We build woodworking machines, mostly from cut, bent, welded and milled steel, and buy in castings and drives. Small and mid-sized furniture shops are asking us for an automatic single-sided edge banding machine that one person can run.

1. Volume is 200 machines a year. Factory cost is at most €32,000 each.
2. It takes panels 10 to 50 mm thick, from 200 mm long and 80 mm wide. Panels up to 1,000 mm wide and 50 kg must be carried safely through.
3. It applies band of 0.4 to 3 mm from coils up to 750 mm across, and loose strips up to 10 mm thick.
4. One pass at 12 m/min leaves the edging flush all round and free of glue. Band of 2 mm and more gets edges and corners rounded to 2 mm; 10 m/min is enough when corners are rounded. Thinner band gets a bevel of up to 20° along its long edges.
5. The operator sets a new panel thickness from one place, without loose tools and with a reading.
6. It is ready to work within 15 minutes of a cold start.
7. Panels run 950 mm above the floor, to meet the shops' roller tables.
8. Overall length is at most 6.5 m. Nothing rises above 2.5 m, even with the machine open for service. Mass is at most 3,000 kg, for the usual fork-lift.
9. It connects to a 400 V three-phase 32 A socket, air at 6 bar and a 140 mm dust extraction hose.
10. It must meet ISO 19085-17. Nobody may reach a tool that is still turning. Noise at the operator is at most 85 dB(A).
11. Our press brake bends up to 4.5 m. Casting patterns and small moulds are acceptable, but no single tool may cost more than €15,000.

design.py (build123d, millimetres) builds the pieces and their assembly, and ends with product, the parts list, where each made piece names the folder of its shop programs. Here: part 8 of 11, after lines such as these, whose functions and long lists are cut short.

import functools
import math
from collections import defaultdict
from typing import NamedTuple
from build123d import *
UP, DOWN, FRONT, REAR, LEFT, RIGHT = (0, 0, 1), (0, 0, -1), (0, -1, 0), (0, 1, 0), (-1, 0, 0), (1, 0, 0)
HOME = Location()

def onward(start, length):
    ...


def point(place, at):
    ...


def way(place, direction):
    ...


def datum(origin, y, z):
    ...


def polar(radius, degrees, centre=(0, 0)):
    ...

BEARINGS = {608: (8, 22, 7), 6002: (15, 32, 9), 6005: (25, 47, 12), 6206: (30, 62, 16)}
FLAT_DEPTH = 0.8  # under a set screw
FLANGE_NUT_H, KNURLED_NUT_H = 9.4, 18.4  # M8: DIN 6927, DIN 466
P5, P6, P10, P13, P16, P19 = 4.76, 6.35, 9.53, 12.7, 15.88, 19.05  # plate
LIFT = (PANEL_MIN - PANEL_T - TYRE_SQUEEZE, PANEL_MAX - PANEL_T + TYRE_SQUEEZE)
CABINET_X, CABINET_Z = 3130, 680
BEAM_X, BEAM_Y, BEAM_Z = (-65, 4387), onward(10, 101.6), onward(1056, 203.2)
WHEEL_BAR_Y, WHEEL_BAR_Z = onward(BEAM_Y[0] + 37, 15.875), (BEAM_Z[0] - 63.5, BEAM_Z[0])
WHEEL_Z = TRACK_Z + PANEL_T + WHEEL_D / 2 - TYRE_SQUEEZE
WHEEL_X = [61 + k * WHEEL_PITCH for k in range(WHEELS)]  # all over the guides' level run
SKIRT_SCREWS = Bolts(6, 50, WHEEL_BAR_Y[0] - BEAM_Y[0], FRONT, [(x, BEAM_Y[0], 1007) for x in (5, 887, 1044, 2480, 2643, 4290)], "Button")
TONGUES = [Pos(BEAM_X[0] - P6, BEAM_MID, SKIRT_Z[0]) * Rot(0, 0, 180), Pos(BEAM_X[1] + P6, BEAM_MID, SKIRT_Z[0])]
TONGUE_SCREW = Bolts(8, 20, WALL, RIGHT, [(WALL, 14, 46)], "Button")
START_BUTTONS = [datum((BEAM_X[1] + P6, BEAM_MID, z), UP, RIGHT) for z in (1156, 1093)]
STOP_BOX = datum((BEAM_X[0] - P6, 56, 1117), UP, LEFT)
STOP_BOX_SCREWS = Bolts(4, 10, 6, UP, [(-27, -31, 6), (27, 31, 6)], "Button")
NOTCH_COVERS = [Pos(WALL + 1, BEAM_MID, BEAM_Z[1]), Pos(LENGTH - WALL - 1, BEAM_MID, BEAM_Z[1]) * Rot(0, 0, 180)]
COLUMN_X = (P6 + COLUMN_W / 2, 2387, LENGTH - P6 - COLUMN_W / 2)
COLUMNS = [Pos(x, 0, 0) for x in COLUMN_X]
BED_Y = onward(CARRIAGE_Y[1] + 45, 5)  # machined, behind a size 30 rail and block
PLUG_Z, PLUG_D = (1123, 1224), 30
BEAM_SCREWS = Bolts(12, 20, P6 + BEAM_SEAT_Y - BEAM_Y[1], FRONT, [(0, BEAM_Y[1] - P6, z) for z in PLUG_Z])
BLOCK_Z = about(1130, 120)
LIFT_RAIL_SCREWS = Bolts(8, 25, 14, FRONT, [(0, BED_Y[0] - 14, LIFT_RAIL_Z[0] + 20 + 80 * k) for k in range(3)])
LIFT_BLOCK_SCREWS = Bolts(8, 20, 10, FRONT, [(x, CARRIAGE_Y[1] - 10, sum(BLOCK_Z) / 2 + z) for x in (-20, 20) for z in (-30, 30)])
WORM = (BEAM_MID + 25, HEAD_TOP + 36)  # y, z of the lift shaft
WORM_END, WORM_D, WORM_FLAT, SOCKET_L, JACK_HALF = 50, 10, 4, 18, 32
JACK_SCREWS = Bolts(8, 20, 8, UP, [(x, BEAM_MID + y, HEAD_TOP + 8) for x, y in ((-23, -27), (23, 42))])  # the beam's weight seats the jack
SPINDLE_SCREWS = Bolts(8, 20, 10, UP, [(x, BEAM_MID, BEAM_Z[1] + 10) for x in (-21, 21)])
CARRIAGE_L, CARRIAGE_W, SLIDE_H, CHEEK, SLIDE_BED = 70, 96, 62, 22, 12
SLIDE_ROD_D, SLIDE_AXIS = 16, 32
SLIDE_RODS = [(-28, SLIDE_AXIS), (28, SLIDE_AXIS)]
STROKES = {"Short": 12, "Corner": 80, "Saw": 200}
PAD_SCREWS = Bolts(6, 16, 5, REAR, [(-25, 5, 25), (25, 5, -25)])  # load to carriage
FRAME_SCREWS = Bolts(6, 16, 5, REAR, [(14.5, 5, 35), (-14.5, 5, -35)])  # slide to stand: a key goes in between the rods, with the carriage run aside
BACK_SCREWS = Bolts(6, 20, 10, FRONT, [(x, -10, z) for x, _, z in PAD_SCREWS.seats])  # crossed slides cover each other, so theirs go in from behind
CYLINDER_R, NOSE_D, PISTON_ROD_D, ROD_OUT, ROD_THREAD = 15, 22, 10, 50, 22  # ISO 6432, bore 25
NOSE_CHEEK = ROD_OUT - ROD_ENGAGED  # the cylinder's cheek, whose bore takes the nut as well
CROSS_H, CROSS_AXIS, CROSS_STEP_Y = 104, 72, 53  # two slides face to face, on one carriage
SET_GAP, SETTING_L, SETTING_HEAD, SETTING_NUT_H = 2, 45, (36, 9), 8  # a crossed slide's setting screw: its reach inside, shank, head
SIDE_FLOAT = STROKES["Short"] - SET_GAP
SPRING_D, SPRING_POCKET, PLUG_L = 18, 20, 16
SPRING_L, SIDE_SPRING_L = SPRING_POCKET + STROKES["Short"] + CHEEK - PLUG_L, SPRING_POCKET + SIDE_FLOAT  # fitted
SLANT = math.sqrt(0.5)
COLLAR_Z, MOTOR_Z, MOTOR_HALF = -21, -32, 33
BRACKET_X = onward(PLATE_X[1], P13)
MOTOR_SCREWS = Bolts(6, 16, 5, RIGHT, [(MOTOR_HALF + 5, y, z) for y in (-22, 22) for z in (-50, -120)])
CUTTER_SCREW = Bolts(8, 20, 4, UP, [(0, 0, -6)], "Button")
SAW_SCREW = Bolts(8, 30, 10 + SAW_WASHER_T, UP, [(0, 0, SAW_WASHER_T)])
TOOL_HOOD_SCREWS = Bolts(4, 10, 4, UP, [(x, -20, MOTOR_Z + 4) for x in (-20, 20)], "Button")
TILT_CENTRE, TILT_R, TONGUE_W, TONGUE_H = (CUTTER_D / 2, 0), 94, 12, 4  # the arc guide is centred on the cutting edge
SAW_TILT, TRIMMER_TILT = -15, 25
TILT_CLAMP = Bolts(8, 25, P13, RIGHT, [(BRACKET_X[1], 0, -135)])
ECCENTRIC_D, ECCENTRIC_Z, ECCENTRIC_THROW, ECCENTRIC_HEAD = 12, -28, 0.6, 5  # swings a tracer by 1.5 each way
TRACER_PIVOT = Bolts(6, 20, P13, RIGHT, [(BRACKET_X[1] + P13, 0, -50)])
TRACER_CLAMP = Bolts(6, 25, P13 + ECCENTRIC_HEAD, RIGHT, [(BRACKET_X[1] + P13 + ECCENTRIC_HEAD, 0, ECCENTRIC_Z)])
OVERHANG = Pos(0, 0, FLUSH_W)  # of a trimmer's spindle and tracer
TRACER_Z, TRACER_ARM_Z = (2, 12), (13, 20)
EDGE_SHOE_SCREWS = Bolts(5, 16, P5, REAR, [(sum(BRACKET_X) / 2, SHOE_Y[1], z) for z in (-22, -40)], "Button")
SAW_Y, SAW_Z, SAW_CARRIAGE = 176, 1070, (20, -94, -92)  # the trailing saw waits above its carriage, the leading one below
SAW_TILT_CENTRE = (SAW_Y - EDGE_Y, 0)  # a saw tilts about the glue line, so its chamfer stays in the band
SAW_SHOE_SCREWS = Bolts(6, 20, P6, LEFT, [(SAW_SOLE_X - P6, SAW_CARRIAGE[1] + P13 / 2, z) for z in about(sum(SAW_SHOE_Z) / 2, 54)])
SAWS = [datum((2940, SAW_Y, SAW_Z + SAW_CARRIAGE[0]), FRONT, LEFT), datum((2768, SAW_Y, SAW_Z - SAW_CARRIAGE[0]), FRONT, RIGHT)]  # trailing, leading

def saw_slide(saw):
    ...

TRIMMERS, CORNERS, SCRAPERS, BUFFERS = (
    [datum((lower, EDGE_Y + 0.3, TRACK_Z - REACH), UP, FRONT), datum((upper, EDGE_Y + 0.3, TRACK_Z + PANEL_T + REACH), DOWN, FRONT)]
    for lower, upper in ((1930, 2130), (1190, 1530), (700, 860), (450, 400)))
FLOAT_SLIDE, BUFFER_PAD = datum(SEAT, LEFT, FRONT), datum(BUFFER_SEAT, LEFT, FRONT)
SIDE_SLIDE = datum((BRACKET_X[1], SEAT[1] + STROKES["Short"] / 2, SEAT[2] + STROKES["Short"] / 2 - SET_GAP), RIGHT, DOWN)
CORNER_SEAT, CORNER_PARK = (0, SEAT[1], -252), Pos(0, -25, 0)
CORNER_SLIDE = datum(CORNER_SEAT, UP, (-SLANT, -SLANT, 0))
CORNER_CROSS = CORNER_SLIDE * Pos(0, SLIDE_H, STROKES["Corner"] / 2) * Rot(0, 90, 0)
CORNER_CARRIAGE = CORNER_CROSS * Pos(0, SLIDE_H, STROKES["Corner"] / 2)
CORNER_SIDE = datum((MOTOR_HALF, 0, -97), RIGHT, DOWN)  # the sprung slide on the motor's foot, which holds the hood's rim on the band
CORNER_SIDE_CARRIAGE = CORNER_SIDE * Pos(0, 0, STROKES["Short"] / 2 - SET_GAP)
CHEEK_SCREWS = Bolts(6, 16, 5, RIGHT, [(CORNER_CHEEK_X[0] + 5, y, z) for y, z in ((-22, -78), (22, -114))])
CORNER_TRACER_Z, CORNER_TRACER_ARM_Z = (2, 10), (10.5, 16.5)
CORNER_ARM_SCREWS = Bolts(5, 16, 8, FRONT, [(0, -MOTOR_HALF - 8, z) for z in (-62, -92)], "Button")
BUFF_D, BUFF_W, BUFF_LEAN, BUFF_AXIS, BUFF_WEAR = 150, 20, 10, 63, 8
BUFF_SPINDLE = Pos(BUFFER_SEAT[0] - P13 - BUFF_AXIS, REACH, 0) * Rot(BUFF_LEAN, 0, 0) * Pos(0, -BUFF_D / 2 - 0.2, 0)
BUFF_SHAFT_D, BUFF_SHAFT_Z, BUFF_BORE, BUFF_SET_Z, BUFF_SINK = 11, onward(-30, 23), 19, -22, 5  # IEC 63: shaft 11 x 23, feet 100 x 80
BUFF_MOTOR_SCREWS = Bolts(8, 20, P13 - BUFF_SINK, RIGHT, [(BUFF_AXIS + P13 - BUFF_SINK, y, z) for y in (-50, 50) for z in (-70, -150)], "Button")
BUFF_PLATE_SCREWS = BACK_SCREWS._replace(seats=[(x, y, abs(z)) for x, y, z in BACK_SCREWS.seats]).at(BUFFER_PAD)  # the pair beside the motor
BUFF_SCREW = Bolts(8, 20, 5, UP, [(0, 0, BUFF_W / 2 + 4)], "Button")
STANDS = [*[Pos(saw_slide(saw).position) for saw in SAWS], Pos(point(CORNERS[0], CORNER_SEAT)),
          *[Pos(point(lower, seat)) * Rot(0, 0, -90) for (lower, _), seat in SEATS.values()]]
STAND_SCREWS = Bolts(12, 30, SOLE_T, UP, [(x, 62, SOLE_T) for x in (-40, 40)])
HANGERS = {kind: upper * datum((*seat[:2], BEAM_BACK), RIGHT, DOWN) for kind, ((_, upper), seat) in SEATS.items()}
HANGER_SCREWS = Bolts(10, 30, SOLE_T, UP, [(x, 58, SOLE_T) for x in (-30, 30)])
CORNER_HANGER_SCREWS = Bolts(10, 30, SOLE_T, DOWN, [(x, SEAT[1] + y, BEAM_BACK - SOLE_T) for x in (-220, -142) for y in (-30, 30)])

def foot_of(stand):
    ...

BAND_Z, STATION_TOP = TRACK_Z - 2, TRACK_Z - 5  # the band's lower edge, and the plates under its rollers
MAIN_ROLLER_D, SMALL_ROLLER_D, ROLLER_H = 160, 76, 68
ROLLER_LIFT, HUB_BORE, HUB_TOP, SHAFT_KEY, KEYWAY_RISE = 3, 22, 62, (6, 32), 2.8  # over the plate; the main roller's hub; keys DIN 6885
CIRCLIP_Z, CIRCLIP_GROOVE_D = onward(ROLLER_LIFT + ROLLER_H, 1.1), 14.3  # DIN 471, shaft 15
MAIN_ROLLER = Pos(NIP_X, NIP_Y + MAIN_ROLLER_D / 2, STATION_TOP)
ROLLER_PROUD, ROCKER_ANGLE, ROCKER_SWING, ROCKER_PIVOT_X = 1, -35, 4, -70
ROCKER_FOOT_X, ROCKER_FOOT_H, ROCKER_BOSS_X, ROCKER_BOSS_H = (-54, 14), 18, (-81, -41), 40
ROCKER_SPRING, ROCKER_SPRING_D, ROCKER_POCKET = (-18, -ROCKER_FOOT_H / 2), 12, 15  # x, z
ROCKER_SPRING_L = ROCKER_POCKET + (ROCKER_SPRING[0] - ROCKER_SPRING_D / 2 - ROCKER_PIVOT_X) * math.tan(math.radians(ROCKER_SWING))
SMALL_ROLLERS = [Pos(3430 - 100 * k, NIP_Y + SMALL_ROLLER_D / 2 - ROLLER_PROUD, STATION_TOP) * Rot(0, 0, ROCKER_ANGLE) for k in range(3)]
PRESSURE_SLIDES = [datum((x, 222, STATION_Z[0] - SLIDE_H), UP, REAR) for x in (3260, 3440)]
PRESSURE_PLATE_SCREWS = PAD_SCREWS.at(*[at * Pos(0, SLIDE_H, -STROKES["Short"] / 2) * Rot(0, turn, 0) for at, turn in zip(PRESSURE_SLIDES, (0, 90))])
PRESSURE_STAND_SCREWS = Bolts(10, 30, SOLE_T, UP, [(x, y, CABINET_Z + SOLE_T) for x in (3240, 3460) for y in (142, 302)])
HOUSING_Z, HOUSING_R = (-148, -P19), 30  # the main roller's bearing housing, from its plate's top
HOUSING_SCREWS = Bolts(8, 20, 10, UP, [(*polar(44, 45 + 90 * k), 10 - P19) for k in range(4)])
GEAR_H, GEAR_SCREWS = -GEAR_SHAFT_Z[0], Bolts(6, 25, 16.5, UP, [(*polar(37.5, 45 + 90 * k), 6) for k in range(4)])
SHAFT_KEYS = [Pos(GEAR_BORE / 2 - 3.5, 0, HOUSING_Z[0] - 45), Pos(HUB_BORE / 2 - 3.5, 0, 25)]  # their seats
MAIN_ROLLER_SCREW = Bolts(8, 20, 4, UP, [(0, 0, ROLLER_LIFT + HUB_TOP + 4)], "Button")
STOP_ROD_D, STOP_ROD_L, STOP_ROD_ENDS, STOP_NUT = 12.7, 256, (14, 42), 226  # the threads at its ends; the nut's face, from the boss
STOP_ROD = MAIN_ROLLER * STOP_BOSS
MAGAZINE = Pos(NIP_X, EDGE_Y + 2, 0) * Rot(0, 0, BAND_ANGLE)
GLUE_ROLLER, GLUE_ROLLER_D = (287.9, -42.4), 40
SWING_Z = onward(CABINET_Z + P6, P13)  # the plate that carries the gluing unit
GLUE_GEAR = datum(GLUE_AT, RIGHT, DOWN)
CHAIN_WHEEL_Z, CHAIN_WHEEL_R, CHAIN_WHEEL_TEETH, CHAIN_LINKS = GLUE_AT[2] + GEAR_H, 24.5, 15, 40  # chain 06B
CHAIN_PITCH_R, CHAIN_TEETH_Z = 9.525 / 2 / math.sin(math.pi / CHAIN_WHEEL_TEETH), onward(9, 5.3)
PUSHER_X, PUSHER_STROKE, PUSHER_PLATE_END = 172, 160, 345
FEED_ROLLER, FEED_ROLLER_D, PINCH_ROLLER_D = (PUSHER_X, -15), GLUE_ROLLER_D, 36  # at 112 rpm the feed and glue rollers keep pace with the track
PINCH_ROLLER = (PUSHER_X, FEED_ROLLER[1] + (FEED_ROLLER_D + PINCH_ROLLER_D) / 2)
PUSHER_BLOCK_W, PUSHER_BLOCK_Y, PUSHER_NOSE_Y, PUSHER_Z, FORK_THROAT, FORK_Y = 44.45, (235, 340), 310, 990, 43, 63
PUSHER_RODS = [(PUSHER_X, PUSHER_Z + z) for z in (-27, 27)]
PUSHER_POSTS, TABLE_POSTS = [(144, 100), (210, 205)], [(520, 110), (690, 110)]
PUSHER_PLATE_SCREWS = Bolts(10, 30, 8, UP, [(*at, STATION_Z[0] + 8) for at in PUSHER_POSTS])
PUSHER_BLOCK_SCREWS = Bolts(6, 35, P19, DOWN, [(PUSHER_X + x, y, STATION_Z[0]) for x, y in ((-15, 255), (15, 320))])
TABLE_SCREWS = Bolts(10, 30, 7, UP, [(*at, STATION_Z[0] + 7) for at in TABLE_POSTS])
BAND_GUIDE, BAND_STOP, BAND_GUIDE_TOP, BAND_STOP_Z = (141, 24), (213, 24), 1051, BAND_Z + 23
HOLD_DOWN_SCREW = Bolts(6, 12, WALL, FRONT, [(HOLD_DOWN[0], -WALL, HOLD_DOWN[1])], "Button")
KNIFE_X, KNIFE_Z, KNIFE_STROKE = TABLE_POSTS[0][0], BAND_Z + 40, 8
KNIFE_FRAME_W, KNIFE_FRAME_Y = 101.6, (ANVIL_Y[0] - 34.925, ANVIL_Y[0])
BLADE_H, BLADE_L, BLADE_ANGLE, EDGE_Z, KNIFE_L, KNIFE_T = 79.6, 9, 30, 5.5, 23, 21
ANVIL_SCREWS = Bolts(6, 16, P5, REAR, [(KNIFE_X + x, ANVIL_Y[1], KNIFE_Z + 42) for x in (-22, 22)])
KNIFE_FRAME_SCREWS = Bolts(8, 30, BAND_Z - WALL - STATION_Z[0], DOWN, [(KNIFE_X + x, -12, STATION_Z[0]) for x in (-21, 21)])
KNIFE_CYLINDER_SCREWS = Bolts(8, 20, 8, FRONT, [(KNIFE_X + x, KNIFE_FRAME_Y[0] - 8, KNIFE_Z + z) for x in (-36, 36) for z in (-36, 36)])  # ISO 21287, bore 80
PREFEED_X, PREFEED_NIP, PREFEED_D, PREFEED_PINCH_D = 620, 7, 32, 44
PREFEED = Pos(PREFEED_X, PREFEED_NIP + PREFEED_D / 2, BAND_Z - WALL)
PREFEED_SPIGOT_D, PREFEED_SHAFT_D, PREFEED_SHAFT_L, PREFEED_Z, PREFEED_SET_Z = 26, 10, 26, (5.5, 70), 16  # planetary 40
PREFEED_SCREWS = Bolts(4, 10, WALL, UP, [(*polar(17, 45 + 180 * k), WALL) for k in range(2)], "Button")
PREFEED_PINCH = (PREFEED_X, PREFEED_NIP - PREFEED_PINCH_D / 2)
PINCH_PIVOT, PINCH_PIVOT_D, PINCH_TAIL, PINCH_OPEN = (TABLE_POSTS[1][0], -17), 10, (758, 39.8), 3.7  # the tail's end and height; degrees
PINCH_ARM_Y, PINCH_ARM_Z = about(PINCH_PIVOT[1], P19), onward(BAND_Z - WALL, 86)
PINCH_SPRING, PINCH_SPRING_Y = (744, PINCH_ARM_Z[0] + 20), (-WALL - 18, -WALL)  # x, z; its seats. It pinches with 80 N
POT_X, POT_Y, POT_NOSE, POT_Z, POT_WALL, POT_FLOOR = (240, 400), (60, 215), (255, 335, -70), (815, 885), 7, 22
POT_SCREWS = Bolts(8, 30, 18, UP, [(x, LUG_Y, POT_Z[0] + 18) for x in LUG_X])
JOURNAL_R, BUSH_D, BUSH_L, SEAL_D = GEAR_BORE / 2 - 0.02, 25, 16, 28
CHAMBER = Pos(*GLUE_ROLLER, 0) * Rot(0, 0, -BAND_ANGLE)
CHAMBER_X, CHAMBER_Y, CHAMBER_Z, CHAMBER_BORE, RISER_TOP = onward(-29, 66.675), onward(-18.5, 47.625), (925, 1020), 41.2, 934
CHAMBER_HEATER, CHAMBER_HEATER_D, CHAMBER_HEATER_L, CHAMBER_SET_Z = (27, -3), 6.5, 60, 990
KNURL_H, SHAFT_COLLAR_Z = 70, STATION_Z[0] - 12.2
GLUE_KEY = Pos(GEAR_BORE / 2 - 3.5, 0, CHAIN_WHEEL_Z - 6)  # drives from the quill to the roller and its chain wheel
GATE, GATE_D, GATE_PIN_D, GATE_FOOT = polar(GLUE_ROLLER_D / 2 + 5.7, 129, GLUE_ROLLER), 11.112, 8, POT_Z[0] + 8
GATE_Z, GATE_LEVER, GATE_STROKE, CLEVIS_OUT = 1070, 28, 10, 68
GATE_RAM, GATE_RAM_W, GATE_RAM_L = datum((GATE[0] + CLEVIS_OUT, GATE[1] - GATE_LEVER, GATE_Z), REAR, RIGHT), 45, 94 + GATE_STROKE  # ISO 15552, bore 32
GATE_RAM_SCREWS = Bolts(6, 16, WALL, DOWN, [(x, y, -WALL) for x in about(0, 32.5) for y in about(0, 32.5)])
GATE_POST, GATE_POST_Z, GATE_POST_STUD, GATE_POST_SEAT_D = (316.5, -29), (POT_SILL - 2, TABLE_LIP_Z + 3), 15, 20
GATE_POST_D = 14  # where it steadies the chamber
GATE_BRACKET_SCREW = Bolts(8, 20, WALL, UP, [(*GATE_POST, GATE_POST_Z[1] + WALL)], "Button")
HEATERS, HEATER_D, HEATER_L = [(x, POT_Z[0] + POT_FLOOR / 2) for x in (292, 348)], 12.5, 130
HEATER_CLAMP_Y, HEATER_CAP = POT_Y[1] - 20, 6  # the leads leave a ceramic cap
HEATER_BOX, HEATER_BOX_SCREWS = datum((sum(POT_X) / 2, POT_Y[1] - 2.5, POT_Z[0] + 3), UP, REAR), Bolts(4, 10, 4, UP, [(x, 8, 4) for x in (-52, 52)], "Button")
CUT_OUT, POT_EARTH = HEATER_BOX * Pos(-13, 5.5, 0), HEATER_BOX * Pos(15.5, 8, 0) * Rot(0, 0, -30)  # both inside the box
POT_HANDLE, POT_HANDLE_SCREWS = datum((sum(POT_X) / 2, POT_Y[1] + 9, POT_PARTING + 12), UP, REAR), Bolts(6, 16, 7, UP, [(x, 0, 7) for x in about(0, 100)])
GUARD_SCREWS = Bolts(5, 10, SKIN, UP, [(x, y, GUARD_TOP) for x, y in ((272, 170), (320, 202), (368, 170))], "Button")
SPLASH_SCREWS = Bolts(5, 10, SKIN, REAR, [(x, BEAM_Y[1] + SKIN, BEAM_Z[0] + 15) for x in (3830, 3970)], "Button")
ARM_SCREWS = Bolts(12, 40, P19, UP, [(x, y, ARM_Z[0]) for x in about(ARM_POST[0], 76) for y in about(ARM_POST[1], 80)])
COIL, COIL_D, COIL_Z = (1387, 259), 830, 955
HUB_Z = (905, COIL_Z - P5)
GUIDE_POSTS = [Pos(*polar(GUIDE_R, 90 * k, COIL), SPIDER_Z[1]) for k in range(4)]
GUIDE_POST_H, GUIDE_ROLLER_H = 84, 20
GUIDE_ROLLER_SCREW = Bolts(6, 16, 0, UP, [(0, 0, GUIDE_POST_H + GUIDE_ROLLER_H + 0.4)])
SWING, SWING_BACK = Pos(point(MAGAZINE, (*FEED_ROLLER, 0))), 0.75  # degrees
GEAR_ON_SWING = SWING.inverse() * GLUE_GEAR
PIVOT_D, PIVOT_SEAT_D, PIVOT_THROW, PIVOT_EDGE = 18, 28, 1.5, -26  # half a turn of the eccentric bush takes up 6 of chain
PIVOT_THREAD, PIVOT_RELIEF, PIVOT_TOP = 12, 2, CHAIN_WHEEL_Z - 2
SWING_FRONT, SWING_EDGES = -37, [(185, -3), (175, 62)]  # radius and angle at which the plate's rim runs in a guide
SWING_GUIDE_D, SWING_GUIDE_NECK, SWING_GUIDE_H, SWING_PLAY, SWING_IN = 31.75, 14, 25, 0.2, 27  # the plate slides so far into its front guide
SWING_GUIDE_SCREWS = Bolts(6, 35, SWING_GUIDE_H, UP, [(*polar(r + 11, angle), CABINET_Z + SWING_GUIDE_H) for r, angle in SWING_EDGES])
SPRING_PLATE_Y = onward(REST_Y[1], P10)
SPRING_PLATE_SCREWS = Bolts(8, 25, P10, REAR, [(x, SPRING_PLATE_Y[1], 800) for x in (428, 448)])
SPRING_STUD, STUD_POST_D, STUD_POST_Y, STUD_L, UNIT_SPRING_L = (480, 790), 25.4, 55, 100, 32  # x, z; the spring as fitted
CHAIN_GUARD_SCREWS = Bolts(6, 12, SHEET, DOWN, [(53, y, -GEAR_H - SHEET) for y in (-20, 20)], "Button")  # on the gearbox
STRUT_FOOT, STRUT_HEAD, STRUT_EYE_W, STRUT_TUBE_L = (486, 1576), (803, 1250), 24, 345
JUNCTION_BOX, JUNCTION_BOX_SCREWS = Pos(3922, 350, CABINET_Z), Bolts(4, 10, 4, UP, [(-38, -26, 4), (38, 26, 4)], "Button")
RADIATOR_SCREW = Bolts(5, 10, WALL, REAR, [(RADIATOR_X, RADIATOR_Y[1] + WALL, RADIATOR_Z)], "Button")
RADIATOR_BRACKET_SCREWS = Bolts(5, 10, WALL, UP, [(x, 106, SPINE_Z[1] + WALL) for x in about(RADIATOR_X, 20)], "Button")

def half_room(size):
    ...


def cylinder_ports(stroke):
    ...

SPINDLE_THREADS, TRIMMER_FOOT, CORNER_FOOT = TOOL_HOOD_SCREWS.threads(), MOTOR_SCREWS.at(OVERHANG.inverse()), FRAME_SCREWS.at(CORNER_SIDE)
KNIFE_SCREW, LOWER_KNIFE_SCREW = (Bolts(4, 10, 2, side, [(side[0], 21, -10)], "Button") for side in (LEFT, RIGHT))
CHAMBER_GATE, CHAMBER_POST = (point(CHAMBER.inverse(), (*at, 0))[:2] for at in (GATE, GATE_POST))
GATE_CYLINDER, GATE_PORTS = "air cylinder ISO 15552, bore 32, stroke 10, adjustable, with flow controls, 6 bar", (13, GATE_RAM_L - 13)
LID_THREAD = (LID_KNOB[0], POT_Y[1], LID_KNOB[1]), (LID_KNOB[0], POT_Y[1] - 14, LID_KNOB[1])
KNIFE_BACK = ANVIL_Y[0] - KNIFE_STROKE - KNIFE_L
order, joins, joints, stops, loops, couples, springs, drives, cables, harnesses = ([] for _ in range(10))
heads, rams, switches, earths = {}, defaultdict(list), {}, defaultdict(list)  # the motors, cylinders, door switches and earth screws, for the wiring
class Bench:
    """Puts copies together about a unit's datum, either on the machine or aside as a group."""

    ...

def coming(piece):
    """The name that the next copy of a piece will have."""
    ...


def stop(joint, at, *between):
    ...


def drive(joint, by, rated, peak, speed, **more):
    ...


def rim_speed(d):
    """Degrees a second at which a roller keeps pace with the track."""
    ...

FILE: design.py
def build_beam():
    shop = Bench()
    beam = shop.on("beam")
    shop.put("Lift rail", FRONT, at=COLUMNS)
    shop.screw(LIFT_RAIL_SCREWS.at(*COLUMNS))
    blocks = beam.put("Lift block", [(0, 0, 192), (0, -300, 0)], at=COLUMNS)
    carriages = beam.put("Lift carriage", FRONT, at=COLUMNS)
    beam.screw(LIFT_BLOCK_SCREWS.at(*COLUMNS))
    bench = beam.aside()
    box = bench.put("Beam")
    bench.put("Wheel bar", DOWN, weld=box)
    bench.put("Hanger bar", LEFT, 2200, weld=box)
    bench.put("Beam outfeed cap", LEFT, weld=box)
    bench.put("Beam infeed cap", RIGHT, weld=box)
    bench.put("Notch cover", at=NOTCH_COVERS, weld=box)
    wheels = [datum((x, WHEEL_BAR_Y[1], WHEEL_Z), UP, REAR) for x in WHEEL_X]
    rollers = bench.put("Stud roller", REAR, 80, wheels)
    bench.put("Top wheel", REAR, 80, [at * Pos(0, 0, 2) for at in wheels], press=rollers)
    beam.group(bench, FRONT)
    beam.screw(BEAM_SCREWS.at(*COLUMNS))
    beam.put("Beam plug", FRONT, 40, [datum((x, BEAM_Y[0], z), UP, FRONT) for x in COLUMN_X for z in PLUG_Z], snap=box)
    beam.put("Splash guard", [(0, 6, 0), (0, 0, 300)])
    beam.screw(SPLASH_SCREWS)
    beam.put("Skirt spacer", FRONT, at=SKIRT_SCREWS.places(SKIRT_SCREWS.grip))
    for name in ("Outfeed skirt", "Middle skirt", "Infeed skirt"):
        beam.put(name, FRONT)
    beam.screw(SKIRT_SCREWS)
    for at in TONGUES:
        beam.on(at=at).put("Tongue", RIGHT)
        beam.screw(TONGUE_SCREW.at(at))
    for name, at in zip(("Feed stop button", "Feed start button"), START_BUTTONS):
        beam.put(name, RIGHT, 80, at)
        beam.put("Button nut", [(-25, 0, 0), (0, 100, 0)], at=at * Pos(0, 0, -P6 - 6))
    station = beam.on(at=STOP_BOX)
    station.step([station.copy("Stop box"), station.copy("Stop box lid"), station.copy("Stop box button", Pos(0, 0, 60))], UP, 100)
    station.screw(STOP_BOX_SCREWS)

    line, jacks = shop.aside(), []
    crank = line.on("lift crank")
    for at, shaft in zip(COLUMNS, ("Long link shaft", "Short link shaft", "Crank shaft")):
        jacks.append(line.step([line.copy("Jack case", at), crank.copy("Jack worm", at), line.copy("Jack spindle", at, "beam")], RIGHT, 60))
        crank.put(shaft, RIGHT, 60)
    for x in [x + side * (WORM_END - 8) for x in COLUMN_X for side in (-1, 1)][1:]:
        crank.set_screw((x, WORM[0], WORM[1] + WORM_FLAT), UP)
    shop.group(line, FRONT)
    shop.screw(JACK_SCREWS.at(*COLUMNS))
    beam.screw(SPINDLE_SCREWS.at(*COLUMNS))
    case, worm, spindle = jacks[1]
    shop.joint("beam", "slide", (COLUMN_X[1], BED_Y[0] - 20, BLOCK_Z[0]), UP, LIFT, holds_by=[case, spindle])
    shop.joint("lift crank", "hinge", (COLUMN_X[1], *WORM), RIGHT)
    couples.append({"follows": "lift crank", "drive": "beam", "ratio": 360, "between": [worm, spindle], "unit": True})
    stop("beam", LIFT[0], blocks[0], "Lift stop-1")
    stop("beam", LIFT[1], carriages[1], "Column head-2")


def build_slide(base, size, body, extended, sprung=False):
    """Builds a slide on the bench base, whose datum is the slide's, with its carriage on the given body.
    Gives its cylinder, or a sprung one's carriage."""
    moving, stroke, room = base.on(body), STROKES[size], half_room(size)
    tail, end, pressing = -room - CHEEK, room + (CHEEK if sprung else NOSE_CHEEK), size == "Short" and not sprung
    centre = Pos(0, 0, stroke / 2 * (-1 if extended else 1))
    frame = base.put("Pressure slide frame" if pressing else f"{size} slide frame", REAR, 100)
    base.screw(BACK_SCREWS if sprung else FRAME_SCREWS, 8)
    bench = moving.on(at=centre).aside()
    carriage = bench.put("Cross carriage" if sprung else "Carriage")
    bench.put("Ball bush", UP, 100, [Pos(x, y, -CARRIAGE_L / 2) for x, y in SLIDE_RODS], press=carriage)
    if sprung:
        bench.put("Ball bush", RIGHT, 100, [datum((-CARRIAGE_L / 2, CROSS_AXIS, z), UP, RIGHT) for z, _ in SLIDE_RODS], press=carriage)
    moving.group(bench, REAR, 100)
    base.put(f"{size} slide rod", UP if pressing else DOWN, end - tail + 5, [Pos(x, y, tail) for x, y in SLIDE_RODS], press=frame)
    nose = Pos(0, SLIDE_AXIS, end)
    if sprung:
        seats = [nose * Pos(0, 0, -PLUG_L - SPRING_L), nose * Pos(0, 0, -PLUG_L)]
        spring = moving.put("Upper float spring" if body.startswith("upper") else "Float spring", UP, 70, seats[0])
        base.put("Spring plug", UP, 30, nose)
        springs.append({"copy": spring, "from": [base.body, point(base.origin, seats[1].position)], "to": [body, point(base.origin, seats[0].position)]})
    else:
        out = ROD_OUT + stroke * extended
        seat = base.on(at=nose * Rot(0, 0, 90))
        cylinder = seat.unit(f"{size} cylinder", f"{size} piston rod", body, UP, out + 5, shift=Pos(0, 0, -out))
        rams[body].append((seat.origin, CYLINDER_R, cylinder_ports(stroke), cylinder[0]))
    if not any(j["name"] == body for j in joints):
        base.joint(body, "slide", (*SLIDE_RODS[0], 0), UP if extended else DOWN, (0, stroke))
        for at in (0, stroke):
            stop(body, at, carriage, frame)
    return carriage if sprung else cylinder


def build_spindle(bench, name, kind, hood, *tool):
    """A motor with its hood and tool; the lower trimmer's are of the left hand."""
    left, rotor = name.startswith("lower trimmer"), bench.on(name)
    kind, *tool = (f"Lower {piece.lower()}" if left else piece for piece in (kind, *tool))
    motor = bench.unit(f"{kind} motor", f"{kind} rotor", name, LEFT)
    heads[name] = bench, motor[0]
    bench.put(hood, UP, 80)
    bench.screw(TOOL_HOOD_SCREWS)
    for piece in tool:
        rotor.put(piece, UP, 60)
    if left:
        rotor.put("Lower cutter screw", UP, 30, CUTTER_SCREW.places())
    else:
        rotor.screw(SAW_SCREW if "Saw blade" in tool else CUTTER_SCREW)
    bench.joint(name, "hinge", (0, 0, MOTOR_Z), DOWN if left else UP)
    torque = 0.44 if kind == "Trimmer" else 0.28
    drive(name, motor, torque, 2 * torque, 12000 * 6, brake=True)


def build_tilting_head(base, name, bracket, plate, centre, sweep, at, *spindle):
    head = base.on(f"{name} tilt")
    bench = head.aside()
    bench.put(plate)
    motor = bench.on(at=at).aside()
    build_spindle(motor, f"{name} spindle", *spindle)
    bench.group(motor, REAR, 120)
    bench.screw(MOTOR_SCREWS)
    head.group(bench, LEFT, 60)
    clamp = head.screw(TILT_CLAMP)[0]
    base.joint(head.body, "hinge", (BRACKET_X[0], *centre), RIGHT, sorted((0, sweep)), holds_by=[clamp, bracket])
    for at in (0, sweep):
        stop(head.body, at, clamp, bracket)


def fit_tracer(head, name, kind, front, pin_z, side):
    """An arm with its roller; front is the roller's face toward the arm."""
    bench, roller, seat = head.aside(), f"{name} tracer", Pos(0, 0, front - BEARINGS[608][2])
    arm = bench.put(f"{kind} arm")
    pin = bench.put("Tracer pin", UP, 40, Pos(0, 0, pin_z), press=arm)
    bench.bearing("Tracer", DOWN, seat, pin, coming(kind), outer=roller, travel=130)
    bench.on(roller).put(kind, [(0, 0, -20), (0, 100, 0)])
    head.group(bench, side, 80)
    head.joint(roller, "hinge", tuple(seat.position), UP)


def build_tracer(head, name):
    fit_tracer(head, name, "Tracer", TRACER_Z[1], TRACER_ARM_Z[1] - 15, RIGHT)
    head.screw(TRACER_PIVOT)
    head.put("Depth eccentric", RIGHT, 20, datum((BRACKET_X[1] + P13, 0, ECCENTRIC_Z + ECCENTRIC_THROW), UP, RIGHT))
    head.screw(TRACER_CLAMP)


def build_saw(unit, name):
    slide = unit.on(at=unit.origin.inverse() * saw_slide(unit.origin))
    drive(name, build_slide(slide, "Saw", name, True), *((245, 290, 500) if name.startswith("trailing") else (83, 245, 330)))
    head = unit.on(name)
    bracket = head.put("Saw bracket", REAR, 100)
    head.screw(PAD_SCREWS.at(datum(SAW_CARRIAGE, REAR, (SLANT, 0, SLANT))), 8)
    build_tilting_head(head, name, bracket, "Saw tilt plate", SAW_TILT_CENTRE, SAW_TILT, HOME, "Spindle", "Saw guard", "Saw flange", "Saw blade", "Saw washer")
    head.put(f"{name} shoe".capitalize(), REAR, 160)
    head.screw(SAW_SHOE_SCREWS)


def fit_side_spring(base, body):
    seats = [(0, SLIDE_AXIS, z) for z in onward(-half_room("Short"), SIDE_SPRING_L)]
    spring = base.put("Side spring", DOWN, 50, Pos(seats[0]))
    springs.append({"copy": spring, "from": [base.body, point(base.origin, seats[1])], "to": [body, point(base.origin, seats[0])]})


def close_side_slide(base, body, frame, carriage):
    """The rods and setting screw of a slide whose frame moves on its carriage."""
    side, room, end = base.on(body), half_room("Short"), half_room("Short") + CHEEK
    side.put("Short slide rod", UP, 2 * end + 5, [Pos(x, y, -end) for x, y in SLIDE_RODS], press=frame)
    side.put("Setting nut", UP, 30, Pos(0, SLIDE_AXIS, end))
    setting = side.put("Setting screw", UP, SETTING_L + 5, Pos(0, SLIDE_AXIS, room - SET_GAP + SETTING_L))
    base.joint(body, "slide", (*SLIDE_RODS[0], 0), UP, (0, SIDE_FLOAT))
    stop(body, 0, setting, carriage)
    stop(body, SIDE_FLOAT, frame, carriage)


def build_floating_head(unit, name, plate, *welded):
    """Two sprung slides, crossed: one holds the tracer on the panel's face, the other the shoe on the band."""
    carriage = build_slide(unit.on(at=FLOAT_SLIDE), "Short", f"{name} float", True, True)
    head, base = unit.on(name), unit.on(f"{name} float", SIDE_SLIDE)
    fit_side_spring(base, name)
    bench = head.aside()
    carrier = bench.put(plate)
    for piece in welded:
        bench.put(piece, LEFT, weld=carrier)
    frame = bench.put("Short slide frame", RIGHT, 100, SIDE_SLIDE)
    bench.screw(BACK_SCREWS.at(SIDE_SLIDE), 8)
    head.group(bench, LEFT)
    close_side_slide(base, name, frame, carriage)
    return head, carrier


def fit_edge_shoe(head):
    head.put("Edge shoe", REAR, 60)
    head.screw(EDGE_SHOE_SCREWS)


def build_trimmer(unit, name):
    head, plate = build_floating_head(unit, name, "Trimmer plate")
    build_tilting_head(head, name, plate, "Tilt plate", TILT_CENTRE, TRIMMER_TILT, OVERHANG, "Trimmer", "Chip hood", "Trimming cutter")
    build_tracer(head.on(at=OVERHANG), name)
    fit_edge_shoe(head)


def build_scraper(unit, name):
    """Both knives turn their flat face to the infeed, so the lower one is of the other hand."""
    lower = name.startswith("lower")
    head, _ = build_floating_head(unit, name, "Scraper holder", "Lower knife post" if lower else "Knife post")
    if lower:
        head.put("Lower scraper knife", REAR, 40)
        head.screw(LOWER_KNIFE_SCREW, path=[(14, 0, 0), (0, 60, 0)])
    else:
        head.put("Scraper knife", LEFT, 40)
        head.screw(KNIFE_SCREW)
    build_tracer(head, name)
    fit_edge_shoe(head)


def build_corner_head(unit, name):
    first, second = f"{name} slide", f"{name} cross"
    drive(first, build_slide(unit.on(at=CORNER_SLIDE), "Corner", first, False), 245, 290, 330)
    drive(second, build_slide(unit.on(first, CORNER_CROSS), "Corner", second, False), 245, 290, 330)
    head = unit.on(second, CORNER_PARK)
    head.put("Corner bracket", UP, 100)
    unit.on(second).screw(PAD_SCREWS.at(CORNER_CARRIAGE), 8)
    bench = head.on(name).aside()
    build_spindle(bench, f"{name} spindle", "Spindle", "Corner hood", "Corner cutter")
    fit_tracer(bench, name, "Corner tracer", CORNER_TRACER_Z[1], CORNER_TRACER_ARM_Z[1] - 14, FRONT)
    bench.screw(CORNER_ARM_SCREWS)
    frame = bench.put("Short slide frame", RIGHT, 100, CORNER_SIDE)
    bench.screw(CORNER_FOOT, 8)
    runner = head.on(at=CORNER_SIDE_CARRIAGE).aside()
    carriage = runner.put("Side carriage")
    runner.put("Ball bush", UP, 100, [Pos(x, y, -CARRIAGE_L / 2) for x, y in SLIDE_RODS], press=carriage)
    fit_side_spring(runner.on(at=CORNER_SIDE_CARRIAGE.inverse() * CORNER_SIDE), name)
    bench.group(runner, RIGHT, 100)
    close_side_slide(bench.on(second, CORNER_SIDE), name, frame, carriage)
    head.group(bench, REAR, 150)
    head.screw(CHEEK_SCREWS, 8)


def build_buffer(unit, name):
    bench, head = unit.aside(), unit.on(at=BUFF_SPINDLE)
    bench.put("Buffer plate")
    motor = bench.unit("Buffer motor", "Buffer rotor", name, LEFT, at=BUFF_SPINDLE)
    bench.screw(BUFF_MOTOR_SCREWS.at(BUFF_SPINDLE))
    unit.group(bench, LEFT)
    unit.screw(BUFF_PLATE_SCREWS, 8)
    head.on(name).put("Buffer arbor", UP, 60)
    head.on(name).set_screw((0, BUFF_SHAFT_D / 2 - FLAT_DEPTH, BUFF_SET_Z), REAR)
    head.on(name).put("Buffing wheel", UP, 60)
    head.on(name).put("Tool washer", UP, 60, Pos(0, 0, BUFF_W / 2))
    head.on(name).screw(BUFF_SCREW)
    head.joint(name, "hinge", (0, 0, -40), UP)
    heads[name] = head, motor[0]
    drive(name, motor, 0.61, 1.3, 2800 * 6)

def build_units():
    """Each unit is built on its stand or hanger and goes in from the rear."""
    shop, beam = Bench(), Bench(body="beam")
    pairs = (("corner", build_corner_head, CORNERS), ("trimmer", build_trimmer, TRIMMERS), ("scraper", build_scraper, SCRAPERS), ("buffer", build_buffer, BUFFERS))
    lower = [("trailing saw", build_saw, SAWS[0]), ("leading saw", build_saw, SAWS[1]), *[(f"lower {kind}", build, at) for kind, build, (at, _) in pairs]]
    for (name, build, at), stand in zip(lower, STANDS):
        bench = shop.aside()
        bench.put("Saw stand" if build is build_saw else "Unit stand", at=foot_of(stand))
        build(bench.on(at=at), name)
        shop.group(bench, [(0, 250, 0), (0, 0, 900)])
        shop.screw(STAND_SCREWS.at(foot_of(stand)))
    for kind, build, (_, at) in pairs:
        hanger, sole, screws = ("Corner hanger", at, CORNER_HANGER_SCREWS) if kind == "corner" else ("Unit hanger", HANGERS[kind], HANGER_SCREWS)
        bench = beam.aside()
        bench.put(hanger, at=sole)
        build(bench.on(at=at), f"upper {kind}")
        beam.group(bench, REAR, 800)
        beam.screw(screws.at(sole))


def build_rocker(base, name, plate):
    (x, z), pivot, bench = ROCKER_SPRING, (ROCKER_PIVOT_X, 0), base.on(name).aside()
    seats = [(x, y, z) for y in onward(P19 / 2 - ROCKER_POCKET, ROCKER_SPRING_L)]
    rocker, spring = bench.put("Roller rocker"), bench.put("Rocker spring", REAR, 30, datum(seats[0], UP, REAR))
    base.group(bench, UP, 100)
    base.put("Pinch pivot", UP, 70, Pos(*pivot))
    springs.append({"copy": spring, "from": [base.body, point(base.origin, seats[1])], "to": [name, point(base.origin, seats[0])]})
    base.joint(name, "hinge", (*pivot, ROCKER_BOSS_H / 2), UP, (0, ROCKER_SWING))
    for at in (0, ROCKER_SWING):
        stop(name, at, rocker, plate)
    return base.on(name)


def build_pressure_zone():
    shop = Bench()
    shop.put("Pressure stand", REAR)
    shop.screw(PRESSURE_STAND_SCREWS)
    cylinders = [build_slide(Bench(at), "Short", "pressure slide", True) for at in PRESSURE_SLIDES]
    drive("pressure slide", cylinders[0], 490, 580, 100)
    slide = shop.on("pressure slide")
    bench = slide.on(at=MAIN_ROLLER).aside()
    turning = bench.on("main roller")
    housing = bench.put("Roller housing")
    bench.bearing("Hub", DOWN, Pos(0, 0, HOUSING_Z[0]), coming("Main roller shaft"), housing, inner=turning.body)
    shaft = turning.put("Main roller shaft")
    bench.bearing("Hub", UP, Pos(0, 0, HOUSING_Z[1] - 12), shaft, housing, inner=turning.body)
    turning.put("Shaft key", RIGHT, 100, SHAFT_KEYS, press=shaft)
    gear = bench.on(at=Pos(0, 0, HOUSING_Z[0]))
    motor = gear.unit("Roller motor", "Roller motor quill", turning.body, DOWN)
    for side in (-1, 1):
        gear.screw(GEAR_SCREWS._replace(seats=[at for at in GEAR_SCREWS.seats if at[0] * side > 0]), path=[(0, 0, 30), (200 * side, 0, 0)])
    plate = bench.put("Pressure plate", at=MAIN_ROLLER.inverse())
    bench.screw(HOUSING_SCREWS)
    turning.put("Main roller", at=Pos(0, 0, ROLLER_LIFT))
    turning.put("Tool washer", at=Pos(0, 0, ROLLER_LIFT + HUB_TOP))
    turning.screw(MAIN_ROLLER_SCREW)
    slide.group(bench, [(0, 0, 10), (0, 20, 0), (0, 0, 700)])
    slide.screw(PRESSURE_PLATE_SCREWS)
    slide.joint(turning.body, "hinge", tuple(MAIN_ROLLER.position), DOWN)
    drive(turning.body, motor, 35, 60, rim_speed(MAIN_ROLLER_D))
    for k, at in enumerate(SMALL_ROLLERS, 1):
        seat, name = build_rocker(slide.on(at=at), f"rocker {k}", plate), f"pressure roller {k}"
        axle = seat.put("Roller axle", UP, 100)
        seat.bearing("Roller", UP, Pos(0, 0, ROLLER_LIFT), axle, coming("Small roller"), outer=name)
        roller = seat.on(name).put("Small roller", UP, 100, Pos(0, 0, ROLLER_LIFT))
        seat.bearing("Roller", UP, Pos(0, 0, CIRCLIP_Z[0] - BEARINGS[6002][2]), axle, roller, outer=name)
        seat.put("Circlip", UP, 20, Pos(0, 0, CIRCLIP_Z[0]), snap=axle)
        seat.joint(name, "hinge", (0, 0, ROLLER_LIFT), DOWN)


def build_swing():
    base, swing = Bench(SWING), Bench(SWING, "glue unit")
    bench = swing.aside()
    plate, unit = bench.put("Swing plate"), bench.on(at=SWING.inverse() * MAGAZINE)
    unit.put("Pot cradle", weld=unit.put("Pot rest", weld=plate))
    bench.put("Pivot eccentric", DOWN, 40, Pos(-PIVOT_THROW, 0, CABINET_Z))
    bench.set_screw((0.02 - PIVOT_THROW - PIVOT_SEAT_D / 2, 0, sum(SWING_Z) / 2), LEFT)
    gear = bench.on(at=GEAR_ON_SWING)
    gear.put("Gear ring", DOWN, 200)
    drive("glue roller", gear.unit("Glue motor", "Glue motor quill", "glue roller", DOWN, shift=Rot(0, 0, 90)), 14, 26, rim_speed(GLUE_ROLLER_D))
    gear.screw(GEAR_SCREWS, 8)
    front, rear = (SWING_GUIDE_SCREWS._replace(seats=[seat]) for seat in SWING_GUIDE_SCREWS.seats)
    base.put("Swing guide", UP, 500, front.places(SWING_GUIDE_H))
    base.screw(front, 500)
    swing.group(bench, [(-15, 0, 0), (0, 15, 0), (15 - SWING_IN, 0, 0), (0, 0, 700)])
    base.put("Swing guide", (*polar(1, SWING_EDGES[1][1]), 0), 20, rear.places(SWING_GUIDE_H))
    base.screw(rear, path=[(0, 0, 40), (-75, 0, 0), (0, 0, 400)])
    Bench(JUNCTION_BOX).put("Junction box", [(0, 0, 5), (0, 100, 0), (0, 0, 400)])
    Bench(JUNCTION_BOX).screw(JUNCTION_BOX_SCREWS, path=[(0, 0, 70), (0, 100, 0), (0, 0, 400)])
    wire_glue_motor()

    station, unit, (front, rear) = Bench(MAGAZINE), Bench(MAGAZINE, swing.body), SPRING_PLATE_Y

    def on_stud(y, facing=REAR):
        return datum((SPRING_STUD[0], y, SPRING_STUD[1]), UP, facing)
    station.put("Spring stud", REAR, 40, on_stud(STUD_POST_Y - STUD_POST_D / 2 + STUD_L), weld="Stud post-1")  # screwed in and tacked
    stop_nut = station.put("Flange nut", REAR, 80, on_stud(front, FRONT))
    lug = unit.put("Spring plate", REAR, 80)
    unit.screw(SPRING_PLATE_SCREWS)
    seats = on_stud(rear), on_stud(rear + UNIT_SPRING_L)
    spring = unit.put("Unit spring", REAR, 60, seats[0])
    station.put("Flange nut", REAR, 30, seats[1])
    springs.append({"copy": spring, "from": [base.body, point(MAGAZINE, seats[1].position)], "to": [swing.body, point(MAGAZINE, seats[0].position)]})
    base.joint(swing.body, "hinge", (0, 0, sum(SWING_Z) / 2), UP, (0, SWING_BACK))
    stop(swing.body, 0, lug, stop_nut)
    stop(swing.body, SWING_BACK, plate, "Swing guide-1")


def build_gluing():
    gear, unit, station = Bench(GLUE_GEAR, "glue unit"), Bench(MAGAZINE, "glue unit"), Bench(MAGAZINE)
    glue, feed = station.on("glue roller", CHAMBER), station.on("band feed", Pos(*FEED_ROLLER, 0))
    on_flat = (0, JOURNAL_R - FLAT_DEPTH, CHAIN_WHEEL_Z + CHAIN_TEETH_Z[0] / 2)
    driver = glue.put("Chain wheel", at=Pos(0, 0, CHAIN_WHEEL_Z))
    glue.set_screw(on_flat, REAR, [(0, 25, 0), (0, 0, 400)])
    pivot = Bench(SWING).put("Pivot post", at=Pos(0, 0, CABINET_Z))
    unit.joint(glue.body, "hinge", (*GLUE_ROLLER, POT_Z[0]), UP)

    bench = station.aside()
    plate = bench.put("Pusher plate")
    bench.put("Stop bracket", DOWN, at=MAGAZINE.inverse(), weld=plate)
    guide = bench.put("Pusher block")
    bench.put("Guide bush", FRONT, 400, [datum((x, PUSHER_BLOCK_Y[0], z), UP, REAR) for x, z in PUSHER_RODS], press=guide)
    bench.screw(PUSHER_BLOCK_SCREWS)
    head = bench.on("pusher").aside()
    fork = head.put("Pusher fork")
    pinch = head.on("pinch roller").put("Pinch roller", FRONT, 60, Pos(*PINCH_ROLLER, PUSHER_Z - 35.8))
    head.put("Pinch pin", UP, 100, Pos(*PINCH_ROLLER, PUSHER_Z - 42.5), press=fork)
    head.put("Rod coupler", REAR, 80, datum((PUSHER_X, FORK_Y, PUSHER_Z), UP, REAR))
    head.put("Pusher rod", REAR, 100, [datum((x, FORK_THROAT + 1, z), UP, REAR) for x, z in PUSHER_RODS], press=fork)
    bench.group(head, FRONT, 420)
    bench.put("Roller bush", at=Pos(*FEED_ROLLER, STATION_TOP - BUSH_L), press=plate)
    turning = bench.on(feed.body, Pos(*FEED_ROLLER, 0))
    feeder = turning.put("Feed roller")
    for piece, z, tip in (("Shaft collar", SHAFT_COLLAR_Z, (0, JOURNAL_R, SHAFT_COLLAR_Z + 6)), ("Chain wheel", CHAIN_WHEEL_Z, on_flat)):
        driven = turning.put(piece, DOWN, at=Pos(0, 0, z))
        turning.set_screw(tip, REAR)
    seat = bench.on(at=datum((PUSHER_X, PUSHER_NOSE_Y, PUSHER_Z), RIGHT, REAR))
    cylinder = seat.unit("Pusher cylinder", "Pusher piston rod", head.body, UP, shift=Pos(0, 0, -ROD_OUT - PUSHER_STROKE))
    rams[head.body].append((seat.origin, CYLINDER_R, cylinder_ports(PUSHER_STROKE), cylinder[0]))
    station.put("Roller bush", at=Pos(*FEED_ROLLER, PIVOT_TOP - BUSH_L), press=pivot)
    station.group(bench, UP, 600)
    station.screw(PUSHER_PLATE_SCREWS)
    station.joint(feed.body, "hinge", (*FEED_ROLLER, STATION_TOP), UP)
    station.joint(head.body, "slide", (PUSHER_X, PUSHER_BLOCK_Y[0], PUSHER_RODS[0][1]), REAR, (0, PUSHER_STROKE))
    stop(head.body, 0, pinch, feeder)
    stop(head.body, PUSHER_STROKE, *cylinder[::-1])
    drive(head.body, cylinder, 245, 290, 300)
    head.joint("pinch roller", "hinge", (*PINCH_ROLLER, PUSHER_Z), DOWN)
    chain = station.copy("Glue chain")
    order.append({"put": [chain], "in_place": "threaded"})
    couples.append({"follows": feed.body, "drive": glue.body, "between": [driven, driver], "belt": chain})
    Bench(SWING, unit.body).put("Chain guard", [(0, 0, 35), (0, 44, 0), (70, 0, 0), (0, 0, 400)])
    gear.screw(CHAIN_GUARD_SCREWS)

    bench = unit.aside()
    pot = bench.put("Glue pot")
    bench.put("Roller bush", DOWN, 60, Pos(*GLUE_ROLLER, POT_Z[0] + POT_FLOOR - BUSH_L), press=pot)
    bench.put("Shaft seal", DOWN, 60, Pos(*GLUE_ROLLER, POT_Z[0]), press=pot)
    bench.put("Gate post", at=Pos(*GATE_POST, GATE_POST_Z[0]))
    chamber, roller = bench.on(at=CHAMBER), bench.on(glue.body, CHAMBER)
    chamber.put("Glue chamber", press=bench.put("Glue riser", at=Pos(*GLUE_ROLLER, 0), press=pot))
    chamber.put("Chamber heater", at=Pos(*CHAMBER_HEATER, CHAMBER_Z[1] - CHAMBER_HEATER_L))
    for (x, y), r in ((CHAMBER_HEATER, CHAMBER_HEATER_D / 2 - 0.02), (CHAMBER_POST, GATE_POST_D / 2 - 0.05)):
        chamber.set_screw((x + r, y, CHAMBER_SET_Z), RIGHT)
    roller.put("Shaft key", RIGHT, 30, GLUE_KEY, press=roller.put("Glue roller"))
    bench.put("Heater", REAR, 220, [datum((x, POT_Y[1], z), UP, FRONT) for x, z in HEATERS])
    for x, z in HEATERS:
        bench.set_screw((x, HEATER_CLAMP_Y, z - 6.23), DOWN)
    bench.put("Thermal cutout", REAR, 30, CUT_OUT)
    wire_pot(bench.put("Earth screw", REAR, 30, POT_EARTH))
    bench.put("Heater box", REAR, 80, HEATER_BOX)
    bench.screw(HEATER_BOX_SCREWS.at(HEATER_BOX), 30)
    bench.put("Pot handle", REAR, 80, POT_HANDLE)
    bench.screw(POT_HANDLE_SCREWS.at(POT_HANDLE), 35)
    unit.group(bench, UP, 600)
    unit.screw(POT_SCREWS)
    bench = unit.aside()
    bench.put("Pot lid", rests=pot)
    bench.put("Pot guard")
    bench.screw(GUARD_SCREWS)
    handle = datum(LID_THREAD[0], UP, REAR)
    bench.step([bench.copy("Lid stem", handle), bench.copy("Lid knob", handle)], REAR, 60)
    unit.group(bench, REAR, 500)
    shop = Bench()
    bench = shop.aside()
    bench.put("Radiator bracket")
    bench.put("Radiator")
    bench.screw(RADIATOR_SCREW)
    shop.group(bench, UP)
    shop.screw(RADIATOR_BRACKET_SCREWS)


def build_pressure_stop():
    slide = Bench(STOP_ROD, "pressure slide")
    slide.put("Stop rod")
    slide.put("Flange nut", UP, 40, Pos(0, 0, STOP_NUT))
    slide.put("Knurled nut", UP, 40, Pos(0, 0, STOP_NUT + FLANGE_NUT_H))


def build_prefeed(bench, table):
    seat, pinch = bench.on(at=PREFEED), bench.on("pinch arm").aside()
    motor = seat.unit("Prefeed motor", "Prefeed shaft", "prefeed", DOWN, 60)
    seat.screw(PREFEED_SCREWS)
    roller = seat.on("prefeed").put("Prefeed roller", UP, 100)
    seat.on("prefeed").set_screw((0, PREFEED_SHAFT_D / 2 - FLAT_DEPTH, PREFEED_SET_Z), REAR)
    seat.joint("prefeed", "hinge", (0, 0, 0), DOWN)
    drive("prefeed", motor, 1.1, 1.8, rim_speed(PREFEED_D))

    middle, seats = sum(PINCH_ARM_Z) / 2, [(PINCH_SPRING[0], y, PINCH_SPRING[1]) for y in PINCH_SPRING_Y]
    arm = pinch.put("Pinch arm")
    idler = pinch.on("prefeed pinch").put("Prefeed pinch roller", LEFT, 60, Pos(*PREFEED_PINCH, middle - 35.8))
    pinch.put("Pinch pin", UP, 100, Pos(*PREFEED_PINCH, middle - 42.5), press=arm)
    spring = pinch.put("Pinch spring", REAR, 30, datum(seats[0], UP, REAR))
    bench.group(pinch, FRONT, 80)
    bench.put("Pinch pivot", UP, 70, Pos(*PINCH_PIVOT, PINCH_ARM_Z[0]))
    springs.append({"copy": spring, "from": [bench.body, point(MAGAZINE, seats[1])], "to": [pinch.body, point(MAGAZINE, seats[0])]})
    bench.joint(pinch.body, "hinge", (*PINCH_PIVOT, PINCH_SPRING[1]), UP, (0, PINCH_OPEN))
    pinch.joint("prefeed pinch", "hinge", (*PREFEED_PINCH, middle), UP)
    stop(pinch.body, 0, idler, roller)
    stop(pinch.body, PINCH_OPEN, arm, table)


def build_magazine():
    station = Bench(MAGAZINE)
    bench = station.aside()
    arm = bench.put("Coil arm")
    bench.put("Coil arm foot", DOWN, weld=arm)
    cross = bench.put("Coil cross arm", REAR, weld=arm)
    spider = bench.put("Coil spider", weld=cross)
    centre = Pos(*COIL, 0)
    spindle = bench.put("Coil spindle", at=centre, weld=spider)
    bench.put("Guide post", at=GUIDE_POSTS, weld=spider)
    station.group(bench, RIGHT, 200)
    station.screw(ARM_SCREWS)
    station.put("Guide roller", UP, 60, [at * Pos(0, 0, GUIDE_POST_H) for at in GUIDE_POSTS])
    station.screw(GUIDE_ROLLER_SCREW.at(*GUIDE_POSTS))
    axis = station.on(at=centre)
    bench = axis.on("coil plate").aside()
    hub = bench.put("Coil hub")
    bench.put("Coil plate", at=Pos(0, 0, HUB_Z[1]), weld=hub)
    bench.bearing("Hub", DOWN, Pos(0, 0, HUB_Z[0]), spindle, hub, inner=axis.body)
    axis.group(bench, UP, 150)  # a sleeve through the hub's bore presses the inner ring onto the spindle
    axis.bearing("Hub", UP, Pos(0, 0, HUB_Z[1] - 12), spindle, hub, outer="coil plate")
    axis.joint("coil plate", "hinge", (0, 0, HUB_Z[0]), DOWN)

    bench = station.aside()
    table = bench.put("Band table")
    bench.put("Table bearer", DOWN, at=[Pos(x - KNIFE_X, 0, 0) for x, _ in TABLE_POSTS], weld=table)
    bench.put("Guillotine frame")
    bench.screw(KNIFE_FRAME_SCREWS)
    anvil = bench.put("Anvil")
    bench.screw(ANVIL_SCREWS)
    ram = bench.aside()
    cylinder = ram.unit("Guillotine cylinder", "Guillotine piston", "guillotine", FRONT)
    ram.on("guillotine").put("Knife stud", REAR, 40, datum((KNIFE_X, KNIFE_BACK + 8.5, KNIFE_Z), UP, REAR))
    knife = ram.on("guillotine").put("Guillotine knife", REAR, 40, datum((KNIFE_X, KNIFE_BACK + KNIFE_L, KNIFE_Z), FRONT, RIGHT))
    bench.group(ram, FRONT, 100)
    bench.screw(KNIFE_CYLINDER_SCREWS)
    bench.put("Hold down rod")
    bench.screw(HOLD_DOWN_SCREW)
    build_prefeed(bench, table)
    station.group(bench, [(0, 0, 15), (0, 75, 0), (0, 0, 400), (0, 500, 0)])
    station.screw(TABLE_SCREWS)
    bench, height = station.aside(), Pos(*BAND_STOP, BAND_STOP_Z)
    bench.put("Band guide bracket")
    bench.put("Jam nut", at=Pos(*BAND_STOP, BAND_GUIDE_TOP))
    bench.put("Star knob", UP, 120, height)
    bench.put("Band stop", DOWN, 60, height)
    station.group(bench, UP)
    station.put("Guide lever", UP, 150, datum((*BAND_GUIDE, BAND_GUIDE_TOP - 120), REAR, DOWN))
    station.joint("guillotine", "slide", (KNIFE_X, KNIFE_FRAME_Y[0], KNIFE_Z), REAR, (0, KNIFE_STROKE))
    stop("guillotine", 0, *cylinder[::-1])
    stop("guillotine", KNIFE_STROKE, knife, anvil)
    drive("guillotine", cylinder, 2800, 3000, 200)


def build_glue_gate():
    station = Bench(MAGAZINE, "glue unit")
    gate, bench = station.on("glue gate", Pos(*GATE, 0)), station.aside()
    gate.put("Glue gate", UP, 500)
    bench.put("Gate bracket")
    seat = bench.on(at=GATE_RAM)
    cylinder = seat.unit("Gate cylinder", "Gate piston", "gate ram", UP, 60)
    seat.screw(GATE_RAM_SCREWS)
    seat.on("gate ram").put("Rod clevis", DOWN, 40, Pos(0, 0, -CLEVIS_OUT))
    bench.on(gate.body).put("Gate lever", REAR, 60, Pos(*GATE, 0))
    station.group(bench, UP)
    station.screw(GATE_BRACKET_SCREW)
    gate.set_screw((0, GATE_D / 2 - FLAT_DEPTH, GATE_Z), REAR)
    seat.joint("gate ram", "slide", (0, 0, 0), DOWN, (0, GATE_STROKE))
    station.joint(gate.body, "hinge", (*GATE, GATE_POST_Z[1]), DOWN)
    loops.append({"between": [gate.body, "gate ram"], "type": "slot", "at": point(seat.origin, (0, 0, -CLEVIS_OUT)), "axis": UP, "along": way(MAGAZINE, FRONT)})
    for at in (0, GATE_STROKE):
        stop("gate ram", at, *cylinder[::-1])
    drive("gate ram", cylinder, 415, 480, 100)
    rams["gate ram"].append((seat.origin, GATE_RAM_W / 2, GATE_PORTS, cylinder[0]))


def weld_boss(bench, wall, x, side):
    bench.put("Strut boss", side, 60, datum((x, *STRUT_FOOT), UP, side), weld=wall)
